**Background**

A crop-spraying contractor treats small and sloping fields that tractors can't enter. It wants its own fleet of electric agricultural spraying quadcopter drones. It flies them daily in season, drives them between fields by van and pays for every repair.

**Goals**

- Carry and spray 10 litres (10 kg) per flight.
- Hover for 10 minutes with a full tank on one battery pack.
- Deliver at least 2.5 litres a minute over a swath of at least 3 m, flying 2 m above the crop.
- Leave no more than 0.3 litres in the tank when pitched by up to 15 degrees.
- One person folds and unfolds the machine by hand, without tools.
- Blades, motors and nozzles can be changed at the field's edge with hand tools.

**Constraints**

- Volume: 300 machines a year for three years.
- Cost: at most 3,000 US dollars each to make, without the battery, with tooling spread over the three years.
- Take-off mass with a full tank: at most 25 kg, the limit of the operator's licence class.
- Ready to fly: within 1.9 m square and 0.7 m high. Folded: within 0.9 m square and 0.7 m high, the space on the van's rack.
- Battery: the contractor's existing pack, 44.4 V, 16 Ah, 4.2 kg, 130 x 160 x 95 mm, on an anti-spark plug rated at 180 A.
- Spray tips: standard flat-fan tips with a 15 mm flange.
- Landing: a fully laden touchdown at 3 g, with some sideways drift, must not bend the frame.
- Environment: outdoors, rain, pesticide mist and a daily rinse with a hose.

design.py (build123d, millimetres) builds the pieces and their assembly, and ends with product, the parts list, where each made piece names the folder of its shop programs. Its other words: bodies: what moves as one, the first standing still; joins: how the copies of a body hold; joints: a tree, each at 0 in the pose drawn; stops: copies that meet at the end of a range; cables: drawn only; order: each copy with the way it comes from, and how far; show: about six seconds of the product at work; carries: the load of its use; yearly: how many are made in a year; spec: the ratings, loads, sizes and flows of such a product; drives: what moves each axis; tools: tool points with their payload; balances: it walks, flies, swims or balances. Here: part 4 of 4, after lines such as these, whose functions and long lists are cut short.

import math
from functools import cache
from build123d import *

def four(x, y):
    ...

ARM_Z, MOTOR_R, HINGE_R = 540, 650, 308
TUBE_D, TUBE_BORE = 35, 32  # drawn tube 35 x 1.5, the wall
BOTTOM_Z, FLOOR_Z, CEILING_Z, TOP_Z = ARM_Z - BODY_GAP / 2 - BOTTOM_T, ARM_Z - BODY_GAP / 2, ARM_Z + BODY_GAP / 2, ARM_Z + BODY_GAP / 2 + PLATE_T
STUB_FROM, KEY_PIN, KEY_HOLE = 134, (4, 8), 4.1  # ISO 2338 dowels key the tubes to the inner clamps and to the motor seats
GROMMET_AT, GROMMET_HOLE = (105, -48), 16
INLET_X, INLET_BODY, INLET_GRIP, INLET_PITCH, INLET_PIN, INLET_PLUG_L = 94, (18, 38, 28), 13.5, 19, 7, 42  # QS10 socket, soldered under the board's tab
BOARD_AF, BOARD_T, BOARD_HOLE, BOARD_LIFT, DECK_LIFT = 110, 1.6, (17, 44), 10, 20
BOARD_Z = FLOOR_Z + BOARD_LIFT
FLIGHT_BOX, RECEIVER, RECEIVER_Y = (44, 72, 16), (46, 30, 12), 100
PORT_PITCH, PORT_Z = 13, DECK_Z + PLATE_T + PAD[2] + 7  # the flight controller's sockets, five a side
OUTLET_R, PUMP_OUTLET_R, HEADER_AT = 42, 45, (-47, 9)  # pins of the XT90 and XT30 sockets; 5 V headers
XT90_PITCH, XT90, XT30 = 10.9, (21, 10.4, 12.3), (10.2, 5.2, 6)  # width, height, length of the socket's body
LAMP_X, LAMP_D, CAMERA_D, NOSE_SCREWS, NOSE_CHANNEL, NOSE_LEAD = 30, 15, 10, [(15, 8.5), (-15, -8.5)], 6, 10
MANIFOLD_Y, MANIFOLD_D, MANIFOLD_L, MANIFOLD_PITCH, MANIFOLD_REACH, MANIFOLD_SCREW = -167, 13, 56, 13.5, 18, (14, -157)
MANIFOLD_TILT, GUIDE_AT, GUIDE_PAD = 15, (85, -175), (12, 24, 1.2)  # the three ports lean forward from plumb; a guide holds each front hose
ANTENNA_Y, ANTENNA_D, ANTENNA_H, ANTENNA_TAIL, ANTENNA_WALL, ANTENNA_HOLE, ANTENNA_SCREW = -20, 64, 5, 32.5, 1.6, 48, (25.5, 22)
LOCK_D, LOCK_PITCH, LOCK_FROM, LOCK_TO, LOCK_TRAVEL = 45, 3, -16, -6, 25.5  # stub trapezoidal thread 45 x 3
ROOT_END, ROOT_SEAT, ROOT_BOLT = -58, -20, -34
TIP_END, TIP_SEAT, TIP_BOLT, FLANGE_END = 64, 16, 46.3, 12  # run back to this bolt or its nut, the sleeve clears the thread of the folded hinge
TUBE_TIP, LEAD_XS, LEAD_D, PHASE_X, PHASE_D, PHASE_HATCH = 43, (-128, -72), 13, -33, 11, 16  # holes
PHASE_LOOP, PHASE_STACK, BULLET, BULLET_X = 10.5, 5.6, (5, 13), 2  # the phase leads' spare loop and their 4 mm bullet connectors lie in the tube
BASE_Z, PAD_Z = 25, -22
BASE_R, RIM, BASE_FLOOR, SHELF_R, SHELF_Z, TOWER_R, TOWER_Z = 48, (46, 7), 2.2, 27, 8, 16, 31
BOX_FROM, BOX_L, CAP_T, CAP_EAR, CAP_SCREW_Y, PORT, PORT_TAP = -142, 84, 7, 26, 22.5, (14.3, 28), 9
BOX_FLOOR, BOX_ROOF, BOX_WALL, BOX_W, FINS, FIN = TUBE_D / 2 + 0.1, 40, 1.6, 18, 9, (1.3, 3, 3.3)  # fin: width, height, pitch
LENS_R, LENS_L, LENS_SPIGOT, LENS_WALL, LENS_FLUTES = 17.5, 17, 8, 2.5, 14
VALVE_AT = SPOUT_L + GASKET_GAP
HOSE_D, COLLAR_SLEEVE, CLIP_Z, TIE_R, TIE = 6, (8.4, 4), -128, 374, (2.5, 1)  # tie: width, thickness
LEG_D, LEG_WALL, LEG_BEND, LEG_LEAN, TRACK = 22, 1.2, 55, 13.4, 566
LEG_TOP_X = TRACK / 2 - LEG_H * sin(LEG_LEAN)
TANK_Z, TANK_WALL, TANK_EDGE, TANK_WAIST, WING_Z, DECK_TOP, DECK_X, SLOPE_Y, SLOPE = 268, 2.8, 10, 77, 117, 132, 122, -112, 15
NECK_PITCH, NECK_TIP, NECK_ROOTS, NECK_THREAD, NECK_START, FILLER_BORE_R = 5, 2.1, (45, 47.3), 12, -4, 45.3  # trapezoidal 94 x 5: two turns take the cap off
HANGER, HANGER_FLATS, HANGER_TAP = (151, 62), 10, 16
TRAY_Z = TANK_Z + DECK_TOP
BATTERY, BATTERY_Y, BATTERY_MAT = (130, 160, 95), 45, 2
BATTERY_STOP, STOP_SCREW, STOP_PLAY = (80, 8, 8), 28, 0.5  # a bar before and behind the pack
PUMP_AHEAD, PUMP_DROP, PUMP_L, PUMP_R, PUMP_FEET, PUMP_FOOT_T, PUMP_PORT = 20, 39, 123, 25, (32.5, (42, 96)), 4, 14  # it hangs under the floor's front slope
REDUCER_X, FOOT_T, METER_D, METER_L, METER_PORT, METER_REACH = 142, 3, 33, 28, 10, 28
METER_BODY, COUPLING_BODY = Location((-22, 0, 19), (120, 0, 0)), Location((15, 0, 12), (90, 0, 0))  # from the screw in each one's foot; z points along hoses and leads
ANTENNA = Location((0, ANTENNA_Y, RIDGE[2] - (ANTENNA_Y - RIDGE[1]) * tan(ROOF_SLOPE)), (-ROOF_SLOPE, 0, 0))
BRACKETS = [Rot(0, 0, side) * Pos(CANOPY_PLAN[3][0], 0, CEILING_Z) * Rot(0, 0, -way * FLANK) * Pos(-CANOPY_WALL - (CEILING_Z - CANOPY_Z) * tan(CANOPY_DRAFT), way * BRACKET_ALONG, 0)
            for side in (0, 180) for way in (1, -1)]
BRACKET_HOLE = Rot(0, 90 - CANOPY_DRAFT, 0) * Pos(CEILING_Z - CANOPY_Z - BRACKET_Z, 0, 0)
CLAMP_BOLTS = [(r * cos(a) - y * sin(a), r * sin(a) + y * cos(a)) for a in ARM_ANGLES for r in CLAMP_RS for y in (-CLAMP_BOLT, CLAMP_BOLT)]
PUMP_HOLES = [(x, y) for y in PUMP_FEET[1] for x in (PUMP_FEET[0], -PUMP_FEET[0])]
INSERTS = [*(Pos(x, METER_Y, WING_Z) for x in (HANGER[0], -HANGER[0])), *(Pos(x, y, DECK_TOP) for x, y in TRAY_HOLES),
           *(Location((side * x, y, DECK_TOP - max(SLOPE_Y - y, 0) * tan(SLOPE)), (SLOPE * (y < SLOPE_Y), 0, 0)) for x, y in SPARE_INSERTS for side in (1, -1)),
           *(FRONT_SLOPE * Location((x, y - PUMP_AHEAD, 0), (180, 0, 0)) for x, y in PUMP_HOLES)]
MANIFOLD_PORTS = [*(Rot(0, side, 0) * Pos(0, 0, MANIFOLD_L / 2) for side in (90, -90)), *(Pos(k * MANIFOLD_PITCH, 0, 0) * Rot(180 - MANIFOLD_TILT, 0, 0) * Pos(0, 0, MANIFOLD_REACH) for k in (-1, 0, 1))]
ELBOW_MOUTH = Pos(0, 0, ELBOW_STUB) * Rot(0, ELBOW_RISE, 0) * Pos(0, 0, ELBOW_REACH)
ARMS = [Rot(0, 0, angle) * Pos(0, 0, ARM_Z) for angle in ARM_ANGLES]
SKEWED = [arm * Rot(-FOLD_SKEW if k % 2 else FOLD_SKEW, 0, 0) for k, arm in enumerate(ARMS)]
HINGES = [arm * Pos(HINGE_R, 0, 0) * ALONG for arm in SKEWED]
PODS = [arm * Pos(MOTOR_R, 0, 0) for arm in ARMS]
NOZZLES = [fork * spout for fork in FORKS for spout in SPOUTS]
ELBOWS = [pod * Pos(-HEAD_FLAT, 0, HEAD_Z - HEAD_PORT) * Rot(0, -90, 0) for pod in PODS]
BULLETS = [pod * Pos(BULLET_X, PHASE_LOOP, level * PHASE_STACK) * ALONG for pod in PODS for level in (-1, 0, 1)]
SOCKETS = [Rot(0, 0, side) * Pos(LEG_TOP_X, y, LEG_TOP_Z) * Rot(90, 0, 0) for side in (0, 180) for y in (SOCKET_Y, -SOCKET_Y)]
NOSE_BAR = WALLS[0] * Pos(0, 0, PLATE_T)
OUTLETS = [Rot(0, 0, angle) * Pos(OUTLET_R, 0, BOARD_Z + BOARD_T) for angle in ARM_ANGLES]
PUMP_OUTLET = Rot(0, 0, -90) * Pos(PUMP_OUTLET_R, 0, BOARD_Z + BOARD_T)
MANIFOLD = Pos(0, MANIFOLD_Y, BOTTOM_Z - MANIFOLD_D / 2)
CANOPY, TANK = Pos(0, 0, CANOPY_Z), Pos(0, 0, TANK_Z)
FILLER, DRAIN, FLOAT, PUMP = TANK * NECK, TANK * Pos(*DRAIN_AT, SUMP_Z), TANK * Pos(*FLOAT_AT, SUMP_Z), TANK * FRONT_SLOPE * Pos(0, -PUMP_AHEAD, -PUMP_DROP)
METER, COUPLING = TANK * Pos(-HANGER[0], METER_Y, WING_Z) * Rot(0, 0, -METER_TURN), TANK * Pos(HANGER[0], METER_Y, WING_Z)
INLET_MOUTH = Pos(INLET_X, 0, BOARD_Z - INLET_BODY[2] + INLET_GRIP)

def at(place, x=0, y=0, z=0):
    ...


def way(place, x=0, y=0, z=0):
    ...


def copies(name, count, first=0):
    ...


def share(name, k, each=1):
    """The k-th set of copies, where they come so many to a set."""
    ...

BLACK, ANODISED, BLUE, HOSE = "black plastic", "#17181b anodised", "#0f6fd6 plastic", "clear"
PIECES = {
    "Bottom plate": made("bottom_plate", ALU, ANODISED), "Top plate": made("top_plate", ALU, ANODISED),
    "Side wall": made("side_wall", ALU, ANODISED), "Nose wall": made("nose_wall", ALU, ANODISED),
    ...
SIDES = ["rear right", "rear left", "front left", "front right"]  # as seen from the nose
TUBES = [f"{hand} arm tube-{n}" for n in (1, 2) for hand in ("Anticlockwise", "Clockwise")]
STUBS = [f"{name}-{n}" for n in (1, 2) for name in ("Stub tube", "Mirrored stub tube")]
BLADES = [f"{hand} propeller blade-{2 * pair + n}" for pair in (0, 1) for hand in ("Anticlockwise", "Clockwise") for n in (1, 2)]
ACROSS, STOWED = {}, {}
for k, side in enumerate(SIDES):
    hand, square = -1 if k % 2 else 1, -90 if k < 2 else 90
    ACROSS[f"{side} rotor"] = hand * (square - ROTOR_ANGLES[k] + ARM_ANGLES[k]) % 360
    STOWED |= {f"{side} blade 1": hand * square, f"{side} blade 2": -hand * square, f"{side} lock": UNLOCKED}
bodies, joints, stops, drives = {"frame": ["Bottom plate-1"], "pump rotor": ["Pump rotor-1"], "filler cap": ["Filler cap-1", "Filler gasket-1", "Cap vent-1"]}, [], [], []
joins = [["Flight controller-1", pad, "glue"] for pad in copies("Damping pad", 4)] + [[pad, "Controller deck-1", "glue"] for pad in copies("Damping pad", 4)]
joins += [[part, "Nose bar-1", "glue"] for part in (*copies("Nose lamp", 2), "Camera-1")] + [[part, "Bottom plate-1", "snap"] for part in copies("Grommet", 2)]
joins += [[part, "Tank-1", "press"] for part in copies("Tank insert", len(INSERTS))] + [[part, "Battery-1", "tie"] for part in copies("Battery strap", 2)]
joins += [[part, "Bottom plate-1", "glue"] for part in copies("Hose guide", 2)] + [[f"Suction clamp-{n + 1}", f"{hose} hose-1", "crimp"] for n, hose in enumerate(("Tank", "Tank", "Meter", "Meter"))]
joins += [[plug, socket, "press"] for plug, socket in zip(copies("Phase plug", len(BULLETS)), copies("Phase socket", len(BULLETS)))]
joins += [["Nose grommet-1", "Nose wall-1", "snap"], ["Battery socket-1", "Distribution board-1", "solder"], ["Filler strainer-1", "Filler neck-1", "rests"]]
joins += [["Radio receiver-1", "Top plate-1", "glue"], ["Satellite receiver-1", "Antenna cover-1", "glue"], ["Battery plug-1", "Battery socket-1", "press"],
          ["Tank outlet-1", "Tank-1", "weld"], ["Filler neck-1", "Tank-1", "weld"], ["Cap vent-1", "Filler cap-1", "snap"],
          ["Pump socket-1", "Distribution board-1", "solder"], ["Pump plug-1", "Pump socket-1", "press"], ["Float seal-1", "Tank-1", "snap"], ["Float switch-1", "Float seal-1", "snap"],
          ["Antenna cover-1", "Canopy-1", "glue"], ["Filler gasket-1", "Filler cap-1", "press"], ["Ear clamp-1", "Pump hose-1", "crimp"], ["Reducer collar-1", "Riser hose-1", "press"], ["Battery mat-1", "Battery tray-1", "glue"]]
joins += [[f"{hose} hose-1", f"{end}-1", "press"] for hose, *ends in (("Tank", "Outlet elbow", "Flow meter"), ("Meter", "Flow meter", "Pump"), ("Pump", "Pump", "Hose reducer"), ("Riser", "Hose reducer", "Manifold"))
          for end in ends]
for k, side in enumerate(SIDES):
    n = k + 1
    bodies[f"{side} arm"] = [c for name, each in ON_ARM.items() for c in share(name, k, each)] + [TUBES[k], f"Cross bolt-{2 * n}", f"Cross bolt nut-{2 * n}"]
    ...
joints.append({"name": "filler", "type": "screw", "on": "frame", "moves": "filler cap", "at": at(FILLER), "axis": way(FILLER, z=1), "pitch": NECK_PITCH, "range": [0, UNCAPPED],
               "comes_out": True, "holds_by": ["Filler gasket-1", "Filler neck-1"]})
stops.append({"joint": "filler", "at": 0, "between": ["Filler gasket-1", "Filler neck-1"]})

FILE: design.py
joints.append({"name": "pump", "type": "hinge", "on": "frame", "moves": "pump rotor", "at": at(PUMP), "axis": way(PUMP, y=1)})
drives.append({"joint": "pump", "by": ["Pump-1", "Pump rotor-1"], "rated": 0.15, "peak": 0.3, "speed": 18000, "brake": False})

ABOVE, BELOW = [0, 0, 1], [0, 0, -1]


def put(parts, direction=None, travel=30, **more):
    return {"put": [parts] if isinstance(parts, str) else parts, **({"from": direction, "travel": travel} if direction else {}), **more}


def group(name, *steps):
    return {"group": name, "steps": list(steps)}


def arm_steps(k):
    """Hinge, tubes and speed controller, built on the bench and laid in the lower clamps.
    The controller's flying leads are fed through the bushes before its box is shut, and into the tube as the box is set on it."""
    n, out, back, left, right = k + 1, way(ARMS[k], 1), way(ARMS[k], -1), way(HINGES[k], y=1), way(HINGES[k], y=-1)
    return [group(f"sleeve {n}", put(f"Lock sleeve-{n}"), put(f"Sleeve O-ring-{n}", out, 8)),
            group(f"controller {n}", put(f"Controller housing-{n}"), *(put(f"Lead bush-{2 * k + b}", path=[[0, 0, 7], [30 * v for v in end]]) for b, end in ((1, back), (2, out))),
                  put(f"Speed controller-{n}", out, BOX_L + 5), put(f"Controller cap-{2 * n - 1}", back, 10), put(f"Controller cap-{2 * n}", out, 10),
                  put(share("Controller cap screw", 2 * k, 2), back, 15), put(share("Controller cap screw", 2 * k + 1, 2), out, 15)),
            group(f"arm {n}", put(f"Inner hinge half-{n}"), put(f"Outer hinge half-{n}", out, 15), put(f"Hinge pin-{n}", left, 35), put(f"@sleeve {n}", out, 85, lead=LOCK_PITCH, at=at(HINGES[k])),
                  put(STUBS[k], back, 45), put(TUBES[k], out, 55), put(share("Cross bolt", k, 2), left, 50), put(share("Cross bolt nut", k, 2), right, 10),
                  put(f"@controller {n}", ABOVE, 40), put(share("Controller strap", k, 2), BELOW), put(share("Strap screw", k, 4), BELOW, 20)),
            put(f"@arm {n}", ABOVE, 60), put(f"Arm plug-{(k - 1) % 4 + 1}", way(OUTLETS[k - 1], 1), 15)]


def pod_steps(k):
    """The controller's phase leads are hooked up through the hatch in the tube and plugged to the motor's in the open; their spare loop goes back in as the motor comes down."""
    n, out, back = k + 1, way(ARMS[k], 1), way(ARMS[k], -1)
    low, high = ([f"Bearing outer ring-{b}", f"Bearing inner ring-{b}"] for b in (2 * n - 1, 2 * n))
    steps = [
        group(f"bell {n}", put(f"Motor bell-{n}"), put(f"Motor shaft-{n}", ABOVE, 45), put(f"Motor magnet ring-{n}", BELOW, 35), put(f"Shim ring-{n}", BELOW, 35)),
        group(f"motor {n}", put(f"Motor base-{n}"), put(high, BELOW, 35), put(f"Outer bearing spacer-{n}", BELOW), put(f"Inner bearing spacer-{n}", BELOW), put(low, BELOW, 10),
              put(f"Phase bush-{n}", ABOVE, 20), put([f"Motor stator-{n}", f"Motor windings-{n}"], ABOVE, 35), put(f"@bell {n}", ABOVE, 40), put(f"Shaft washer-{n}", BELOW, 10), put(f"Shaft screw-{n}", BELOW, 15),
              put(f"Motor seat-{n}", BELOW, 15), put(share("Motor screw", k, 4), BELOW, 35), put(f"Seat dowel-{n}", BELOW, 15)),
        put(share("Phase plug", k, 3), out, 60), put(share("Phase socket", k, 3), out, 60),
        put(f"@motor {n}", ABOVE, 40), put(f"Motor clamp-{n}", BELOW), put(share("Motor clamp screw", k, 4), BELOW),
        group(f"lamp {n}", put(f"Lamp lens-{n}"), put(f"Navigation lamp-{n}", back, 8)), put(f"@lamp {n}", out, 15),
        group(f"rod {n}", put(f"Drop rod-{n}"), put([*share("Buffer plate", k, 2), f"Buffer rubber-{n}"], ABOVE, 12), put(f"Rod flange-{n}", ABOVE, 12), put(f"Buffer nut-{n}", ABOVE, 12)),
        put(f"@rod {n}", BELOW, 12), put(share("Flange screw", k, 4), BELOW, 150), put([f"Rod elbow-{n}", f"Elbow collar-{n}"], back, 10),
        put(f"Hose clip-{n}", BELOW, 45), put(f"Rod nut-{n}", BELOW, 30), put(f"Rod O-ring-{n}", BELOW, 8), put(f"Nozzle body-{n}", BELOW, 25), put(f"Hose tie-{n}", in_place="tied")]
    for b in (2 * k, 2 * k + 1):
        axis = way(NOZZLES[b], z=1)
        steps += [put(name, axis, 25) for name in (f"Tip gasket-{2 * b + 1}", f"Anti-drip valve-{b + 1}", f"Tip gasket-{2 * b + 2}")]
        steps += [group(f"cap {b + 1}", put(f"Nozzle cap-{b + 1}"), put(f"Spray tip-{b + 1}", way(NOZZLES[b], z=-1), 30)),
                  put(f"@cap {b + 1}", axis, 30, turn={"at": at(NOZZLES[b]), "axis": axis, "angle": 90})]
    return steps


order = [put("Bottom plate-1")]
for k in (0, 1):
    order += [group(f"legs {k + 1}", put(f"Leg frame-{k + 1}"), *(put(f"Leg socket-{s + 1}", [0, -math.copysign(1, at(SOCKETS[s])[1]), 0], 40) for s in (2 * k, 2 * k + 1)),
                    put(share("Leg screw", k, 4), BELOW, 40)), put(f"@legs {k + 1}", BELOW, 20)]
order += [
    put(copies("Outer socket screw", 8), ABOVE, 15), put(copies("Body spacer", 12), ABOVE, 10), put(copies("Inner socket screw", 8), BELOW, 20), put(copies("Bottom plate screw", 4), BELOW, 15),
    put(copies("Grommet", 2), ABOVE, 10), put(copies("Hose guide", 2), BELOW, 10),
    put(["Manifold-1", *copies("Manifold collar", 2)], BELOW, 10), put(copies("Manifold screw", 2), BELOW), put(copies("Manifold nut", 2), ABOVE, 10),
    put(copies("Board standoff", 6), ABOVE, 10), put(copies("Standoff screw", 6), BELOW, 10),
    group("board", put("Distribution board-1"), put([*copies("Arm socket", 4), "Pump socket-1"], ABOVE, 10), put("Battery socket-1", BELOW, 10)), put("@board", ABOVE, 40), put(copies("Board screw", 2), ABOVE, 10),
    put("Pump plug-1", [0, -1, 0], 12), put(copies("Deck standoff", 4), ABOVE, 10),
    put("Controller deck-1", ABOVE, 20), put(copies("Deck screw", 4), ABOVE, 12), put(copies("Damping pad", 4), ABOVE, 10), put("Flight controller-1", ABOVE, 15),
    put(copies("Tube clamp", 8), ABOVE, 50), put(copies("Clamp dowel", 4), ABOVE, 10), *(step for k in range(4) for step in arm_steps(k)),
    put(copies("Tube clamp", 8, 8), ABOVE), put(copies("Clamp dowel", 4, 4), ABOVE, 10),
    group("nose", put("Nose bar-1"), put([*copies("Nose lamp", 2), "Camera-1"], [0, 1, 0], 35), put("Nose wall-1", [0, 1, 0], 10), put("Nose grommet-1", [0, 1, 0], 8), put(copies("Nose screw", 2), [0, 1, 0], 12)),
    put("@nose", ABOVE, 55), put(copies("Side wall", 3), ABOVE, 55),
    group("lid", put("Top plate-1"), put(copies("Canopy bracket", 4), BELOW, 10), put(copies("Bracket screw", 8), ABOVE, 10), put("Radio receiver-1", ABOVE, 10)),
    put("@lid", ABOVE, 45), put(copies("Top plate screw", 12), ABOVE, 15), put(copies("Clamp bolt", 16), ABOVE, 65),
    *(put(f"{name}-{n + 1}", path=[[0, 0, -7.5], [math.copysign(40, x), 0, 0]]) if abs(x) > LEG_TOP_X - LEG_D else put(f"{name}-{n + 1}", BELOW, 60)
      for name in ("Clamp washer", "Clamp nut") for n, (x, y) in enumerate(CLAMP_BOLTS)),
    *(step for k in range(4) for step in pod_steps(k)),
    group("tray", put("Battery tray-1"), put(copies("Battery stop", 2), ABOVE, 10), put(copies("Stop screw", 4), BELOW, 15)),
    group("tank", put("Tank-1"), put("Filler neck-1", way(FILLER, z=1), 10), *(put(f"Tank insert-{n + 1}", way(place, z=1), 20) for n, place in enumerate(INSERTS)),
          put("Tank outlet-1", BELOW, 10), put("Outlet gasket-1", BELOW, 10), put("Outlet strainer-1", BELOW, 45), put("Outlet elbow-1", BELOW, 12), put("Float seal-1", BELOW, 10), put("Float switch-1", BELOW, 40),
          put(["Pump-1", "Pump rotor-1"], way(PUMP, z=-1), 20), put(copies("Pump head screw", 2), way(PUMP, y=-1), 10),
          *(put(f"Pump washer-{n + 1}", path=[[10 * v for v in way(PUMP, z=-1)], [math.copysign(200, x), 0, 0]]) for n, (x, _) in enumerate(PUMP_HOLES)), put(copies("Pump screw", 4), way(PUMP, z=-1), 20),
          put(["Flow meter-1", "Pump coupling-1"], ABOVE, 12), put(copies("Foot screw", 2), ABOVE, 15), put("@tray", ABOVE, 10),
          *(put(copies(name, 4), ABOVE, 15) for name in ("Tray washer", "Tray screw")), put("Battery mat-1", ABOVE, 10),
          put(copies("Hanger sleeve", 4), ABOVE, 25), *(put(copies(name, 8)[upper::2], ABOVE if upper else BELOW, 10) for name in ("Hanger pad", "Hanger washer") for upper in (0, 1)),
          put(copies("Tank screw", 4), BELOW, 40), put(copies("Tank hanger", 4), ABOVE, 15)),
    put("@tank", BELOW, 150), *(put(f"Hanger spacer-{n + 1}", [math.copysign(1, x), 0, 0], 30) for n, (x, _) in enumerate(four(*HANGER))),
    put(copies("Hanger screw", 4), ABOVE, 70), put("Pump hose-1", [1, 0, 0], 15), put("Ear clamp-1", [1, 0, 0], 115),
    put(["Hose reducer-1", "Reducer collar-1"], [1, 0, 0], 20),
    *(put(f"{hose} hose-1", in_place="threaded") for hose in ("Tank", "Meter", "Riser")),  # bent by hand and pushed on at both ends
    put(copies("Suction clamp", 4), in_place="threaded"), put("Filler strainer-1", way(FILLER, z=1), 45),
    group("filler", put("Filler cap-1"), put("Filler gasket-1", way(FILLER, z=-1), 25), put("Cap vent-1", way(FILLER, z=1), 10)), put("@filler", way(FILLER, z=1), 25, lead=NECK_PITCH, at=at(FILLER)),
    put(copies("Propeller hub", 4), ABOVE, 10), put(copies("Hub screw", 16), ABOVE, 15), put(copies("Pivot bush", 8), ABOVE, 10), put(copies("Friction washer", 8), ABOVE, 15),
    put(BLADES, ABOVE, 40), put(copies("Pivot shim", 8), ABOVE, 10), put(copies("Disc spring", 8), ABOVE, 10), put(copies("Hub plate", 4), ABOVE, 10), put(copies("Pivot screw", 8), ABOVE, 30),
    group("antenna", put("Antenna cover-1"), put("Satellite receiver-1", way(ANTENNA, z=-1), 15)),
    group("canopy", put("Canopy-1"), put("@antenna", way(ANTENNA, z=1), 15), put(copies("Antenna screw", 2), way(ANTENNA, z=1), 15), put(copies("Antenna nut", 2), way(ANTENNA, z=-1), 10)),
    put("@canopy", ABOVE, 110), *(put(f"Canopy screw-{n + 1}", way(place * BRACKET_HOLE, z=1), 10) for n, place in enumerate(BRACKETS)),
    put("Battery-1", path=[[0, 0, BATTERY_STOP[2] - BATTERY_MAT + 1], [0, 220, 0]]), put(copies("Battery strap", 2), in_place="tied"), put("Battery plug-1", BELOW, 15)]


def via(place, *rows, body="frame"):
    """Stations of a cable in a place's own axes: a point, or a point and a direction."""
    return [[body, at(place, *row[:3]), *([way(place, *row[3:])] if row[3:] else [])] for row in rows]


def lead(d, finish, *stretches):
    """Where no direction is given, the cable runs on evenly from the station before to the one after."""
    stations = [station for stretch in stretches for station in stretch]
    points = [Vector(station[1]) for station in stations]
    for i, station in enumerate(stations):
        if len(station) == 2:
            station.append([round(v, 4) for v in ((points[i + 1] - points[i]).normalized() + (points[i] - points[i - 1]).normalized()).normalized()])
    return {"d": d, "finish": finish, "through": stations}


HERE, RED, DARK = Pos(), "#b81c18 plastic", "black rubber"
BOARD_TOP, ESC_Z, PORT_X, HOSE_Z = BOARD_Z + BOARD_T, BOX_ROOF - BOX_WALL - 5.4, FLIGHT_BOX[0] / 2 - 3, BOTTOM_Z - MANIFOLD_D / 2


def port(side, row, leaving=1):
    return (side * PORT_X, row * PORT_PITCH, PORT_Z, leaving * side, 0, 0)

def through_arm(k, y, z, hole_x, hole_y):
    """From the stub tube's mouth, past the cross bolts and through the hinge, up to the speed controller."""
    body = f"{SIDES[k]} arm"
    return [*via(SKEWED[k], (STUB_FROM, y, z, 1, 0, 0), (HINGE_R + ROOT_BOLT, y, z, 1, 0, 0)), *via(SKEWED[k], (HINGE_R + TIP_BOLT, y, z, 1, 0, 0), body=body),
            *via(PODS[k], (LEAD_XS[0] + hole_x - 18, hole_y, -7, 1, 0, 0), (LEAD_XS[0] + hole_x, hole_y, 11, 0, 0, 1), (LEAD_XS[0] + hole_x, hole_y, ESC_Z, 0, 0, 1), body=body)]


def arm_leads(k):
    body, side, end = f"{SIDES[k]} arm", (1, -1, -1, 1)[k], (1, 1, -1, -1)[k]
    # Each pair comes from the socket a quarter turn away and lies close, with a half twist, so that its field cancels at the compass; the bow gives the 25 mm that the fold draws.
    leads = [lead(4.5, finish, via(OUTLETS[k - 1], (3 * XT90[2], pole * XT90_PITCH / 2, XT90[1] / 2, 1, 0, 0)),
                  via(ARMS[k], (30, -100, 1 + pole * 2.3, 1, 0, 0), (72 + pole * 1.8, -66 - pole * 1.4, 0), (92 + pole * 2.2, -22 - pole * 0.6, -3)),
                  through_arm(k, -pole * 2.6, -5.5, -1.5, -pole * 2.4)) for pole, finish in ((1, DARK), (-1, RED))]
    leads.append(lead(2.5, DARK, via(HERE, port(side, 2 * end), (side * 46, end * 40, PORT_Z - 4)), via(ARMS[k], (84, 8, 17, 1, 0.3, 0), (108, 20, 6, 1, 0, -0.5)), through_arm(k, 6.3, -3.2, 3.5, 0)))
    for bullet, level, (x, y) in zip(BULLETS[3 * k:], (-1, 0, 1), ((-1.1, -1.9), (-1.1, 1.9), (2.2, 0))):
        z, turn = level * PHASE_STACK, BULLET_X + BULLET[1]
        leads += [lead(3.5, DARK, via(PODS[k], (PHASE_X + x, y, BASE_Z + SHELF_Z - 3.2, 0, 0, -1), (PHASE_X + x, y, 21, 0, 0, -1), body=body), via(bullet, (0, 0, 3 - BULLET[1], 0, 0, 1), body=body)),
                  lead(3.5, DARK, via(bullet, (0, 0, BULLET[1] - 3, 0, 0, 1), (0, 0, BULLET[1], 0, 0, 1), body=body),
                       via(PODS[k], (turn + PHASE_LOOP, 0, z, 0, -1, 0), (turn, -PHASE_LOOP, z, -1, 0, 0), (PHASE_X, -PHASE_LOOP, z, -1, 0, 0), (LEAD_XS[1] + 16, y - 2, z - 3, -1, 0.2, 0),
                           (LEAD_XS[1] + x, y, 16, 0, 0, 1), (LEAD_XS[1] + x, y, ESC_Z, 0, 0, 1), body=body))]
    leads.append(lead(1.6, DARK, via(PODS[k], (LEAD_XS[1] - 2.6, 3.4, ESC_Z, 0, 0, -1), (LEAD_XS[1] - 2.6, 3.4, 6, 0, 0, -1), (LEAD_XS[1] + 16, 2, -12, 1, 0, 0), (0, 0, -12, 1, 0, 0),
                                     (TUBE_TIP - LENS_SPIGOT - 5, 0, -8.5, 1, 0, 0), body=body)))
    # The arm's 6 mm hose bends with the fold, so it is listed with the cables
    if end < 0:
        start = via(HERE, (side * (MANIFOLD_L / 2 - 8), MANIFOLD_Y, HOSE_Z, side, 0, 0), (side * 40, MANIFOLD_Y, HOSE_Z, side, 0, 0), *((side * (GUIDE_AT[0] + x), GUIDE_AT[1], HOSE_Z, side, 0, 0) for x in (-4, 4)))
    else:
        start = [*via(MANIFOLD * MANIFOLD_PORTS[2 if side < 0 else 3], (0, 0, -8, 0, 0, 1), (0, 0, 0, 0, 0, 1)),
                 *via(HERE, (min(side, 0) * MANIFOLD_PITCH + side * 6, -150, 465, side * 0.4, 1, 0), (side * 76, -60, 490), (side * 76, 90, 496), (side * 98, 168, 502))]
    leads.append(lead(HOSE_D, HOSE, start, via(HERE, (side * 156, end * 200, HOSE_Z - 1)), via(ARMS[k], (HINGE_R - 6, side * end * 10, -32)),
                      via(ARMS[k], (TIE_R - 16, 0, -24), (TIE_R + 6, 0, -(TUBE_D + HOSE_D) / 2 - 0.3, 1, 0, 0), body=body), via(PODS[k], (BOX_FROM - CAP_T, 0, -24.5, 1, 0, -0.05), body=body),
                      via(ELBOWS[k] * ELBOW_MOUTH, (0, 0, 4, 0, 0, -1), (0, 0, -12, 0, 0, -1), body=body)))
    return leads


def up_through_grommet(side, x, y):
    return via(Pos(side * GROMMET_AT[0] + x, GROMMET_AT[1] + y, BOTTOM_Z), (0, 0, -20, 0, 0, 1), (0, 0, 8, 0, 0, 1))


# Supply rails
#   44.4 V (50.4 V full), 70 A in hover and up to 290 A for seconds: battery, 6 AWG leads, QS10 anti-spark plug (the isolator), socket soldered into the distribution board.
#     There is no main fuse, which would drop the aircraft; the pack's protection board guards the cells.
#   44.4 V, 4 x 18 A in hover and 72 A for seconds: board, XT90 sockets (pin 1 minus, pin 2 plus, as marked on them), 12 AWG leads through each stub tube and hinge, speed controller.
#     These are the speed controller's own flying leads; their plug is soldered on once they are drawn through the arm
#   44.4 V, 1.4 A, fused at 5 A: board, XT30 socket, two-core lead, coupling, pump with its own controller.
#   5 V, 3 A: the board's step-down converter, for the flight controller alone, and through it the radio, GNSS and sensors.
#   5 V, 0.5 A: a second converter with its own fuse, for the nose lamps, so that a fault there does not reach the flight controller.
#   5 V, 0.1 A: each speed controller's own regulator, for its navigation lamp.
# Drivers and inputs
#   Rotor motors: one speed controller each, three 14 AWG phase leads with bullet connectors; throttle by a three-core lead from the flight controller. No brakes or encoders.
#   Pump: pulse-width signal from the flight controller, through the coupling. Flow meter, float switch, GNSS and radio: one lead each to the flight controller.
#   Camera: one lead to the radio receiver. Battery voltage: the board's divider, on the flight controller's supply lead. The motors are disarmed by radio.
cables = [cable for k in range(4) for cable in arm_leads(k)]
# The pack's leads leave it between the straps and lie one on the other, in a bow that lets the plug be pulled
cables += [lead(8.5, finish, via(Pos(BATTERY[0] / 2, BATTERY_Y, TRAY_Z + 22 + pole * 4.5), (0, 18, 0, 1, -0.5, 0), (25, -8, 6, 0.3, -1, 0.4)),
                via(INLET_MOUTH, (0, pole * INLET_PITCH / 2, -INLET_PLUG_L, 0, 0, 1))) for pole, finish in ((1, RED), (-1, DARK))]
PLUGGED = COUPLING * COUPLING_BODY
cables += [
    # pump: power and signal, each by way of the coupling
    lead(5.5, DARK, via(PUMP, (PUMP_R, 40, 6, 1, -0.5, 0.3)), via(HERE, (74, -150, 246), (120, -162, 260), (162, -162, 288), (187, -160, 332), (181, -146, 380)), via(PLUGGED, (3, 0, 15, 0, 0, -1))),
    lead(4.5, DARK, via(PUMP, (PUMP_R - 5, 42, 17, 1, -0.3, 0.2)), via(HERE, (78, -143, 252), (122, -154, 265), (157, -158, 292), (179, -162, 336), (173, -147, 384)), via(PLUGGED, (-3, 0, 15, 0, 0, -1))),
    lead(4, DARK, via(PLUGGED, (-2.5, 0, -15, 0, 0, -1)), via(HERE, (164, -58, 414), (140, -44, 446)), up_through_grommet(1, 0, -2.5), via(HERE, (92, -66, 544), (56, -98, 530), (16, -98, 526)),
         via(PUMP_OUTLET, (3 * XT30[2], 0, XT30[1] / 2, -1, 0, 0))),
    lead(2.5, DARK, via(PLUGGED, (2.5, 0, -15, 0, 0, -1)), via(HERE, (168, -55, 414), (142, -39, 446)), up_through_grommet(1, 0, 2.5), via(HERE, (78, -30, 554), port(1, -1, -1))),
    # flow meter and float switch
    lead(2.5, DARK, via(METER * METER_BODY, (0, METER_D / 2, -6, 0, 1, 0)), via(HERE, (-150, -92, 446), (-118, -66, 466)), up_through_grommet(-1, 0, -2), via(HERE, (-78, -32, 554), port(-1, -1, -1))),
    lead(2.5, DARK, via(FLOAT, (0, 0, -10, 0, 0, -1), (-10, 18, -24)), via(HERE, (-60, 24, 232), (-148, 24, 284), (-177, 8, 345), (-160, -14, 412)), up_through_grommet(-1, 0, 2),
         via(HERE, (-78, -20, 554), port(-1, 0, -1))),
    # flight controller's supply, radio, GNSS and camera
    lead(3, DARK, via(HERE, (*HEADER_AT, BOARD_TOP, 0, 0, 1), (*HEADER_AT, PORT_Z - 18, 0, 0, 1), port(-1, 1, -1))),
    lead(2.5, DARK, via(HERE, (12, RECEIVER_Y - RECEIVER[1] / 2, TOP_Z + 6, 0, -1, 0), (40, 45, TOP_Z + 6), (46, 16, TOP_Z + 2), port(1, 0, -1))),
    lead(2.5, DARK, via(CANOPY * ANTENNA, (0, 0, ANTENNA_H - ANTENNA_WALL - 9, 0, 0, -1)), via(HERE, (-16, -42, 584), (4, -86, 578), (52, -66, 576), (62, -8, 574), port(1, 1, -1))),  # long enough to lift the canopy
    lead(2, DARK, via(NOSE_BAR, (0, 0, 13.5, 0, 0, -1), (0, 0, -10, 0, 0, -1)), via(HERE, (-22, -96, 552), (-45, -35, 570), (-42, 40, 572), (-12, RECEIVER_Y - RECEIVER[1] / 2, TOP_Z + 6, 0, 1, 0))),
    *(lead(1.6, DARK, via(NOSE_BAR, (side * LAMP_X, 0, 13.5, 0, 0, -1), (side * 21, 0, 4.8, -side, 0, 0), (side * 7, 0, 4.8, -side, 0, 0), (side * 1.9, 0, -0.3, 0, 0, -1), (side * 1.9, 0, -8, 0, 0, -1)),
           via(HERE, (side * 2 - 28, -96, 549), (HEADER_AT[0] + side, -28, 550), (HEADER_AT[0] + side, -HEADER_AT[1], BOARD_TOP, 0, 0, -1))) for side in (1, -1))]

product = {
    "name": "Agricultural spraying quadcopter drone, 10 litres",
    "yearly": 300,
    "pieces": PIECES, "bodies": bodies, "joins": joins, "joints": joints, "stops": stops, "drives": drives, "cables": cables, "order": order,
    "balances": True,
    "carries": [{"on": ["Tank-1"], "newtons": 100}],
    "tools": [{"on": "Tank-1", "at": [0, -20, TANK_Z + TANK_WAIST - 10], "payload_kg": 10}],
    "show": [{"light": True, "seconds": 0.3}, {"move": {"pump": 2160, **{rotor: 1800 + angle for rotor, angle in ACROSS.items()}}, "seconds": 2.6, "steady": True}, {"move": STOWED, "seconds": 0.8},
             {"move": {f"{side} fold": 90 for side in SIDES}, "seconds": 1}, {"move": {f"{side} fold": 0 for side in SIDES}, "seconds": 1}, {"move": dict.fromkeys(STOWED, 0), "seconds": 0.7}],
    # Only the way from the pump on sees 3.5 bar; the tank is vented and the pump sucks from it
    "spec": {"grams": 15000, "volts": 44.4, "watts": 3100, "run_hours": 0.17, "use": "outdoor", "rpm": 2500,
             "flows": [{"of": "water", "bar": 3.5, "in": at(DRAIN, z=-5), "out": at(MANIFOLD * MANIFOLD_PORTS[0], z=-2), "bore": 3},
                       *({"of": "water", "bar": 3.5, "in": at(place * ELBOW_MOUTH, z=-2), "out": at(NOZZLES[2 * k], z=VALVE_AT + 4), "bore": 2} for k, place in enumerate(ELBOWS))]},
}
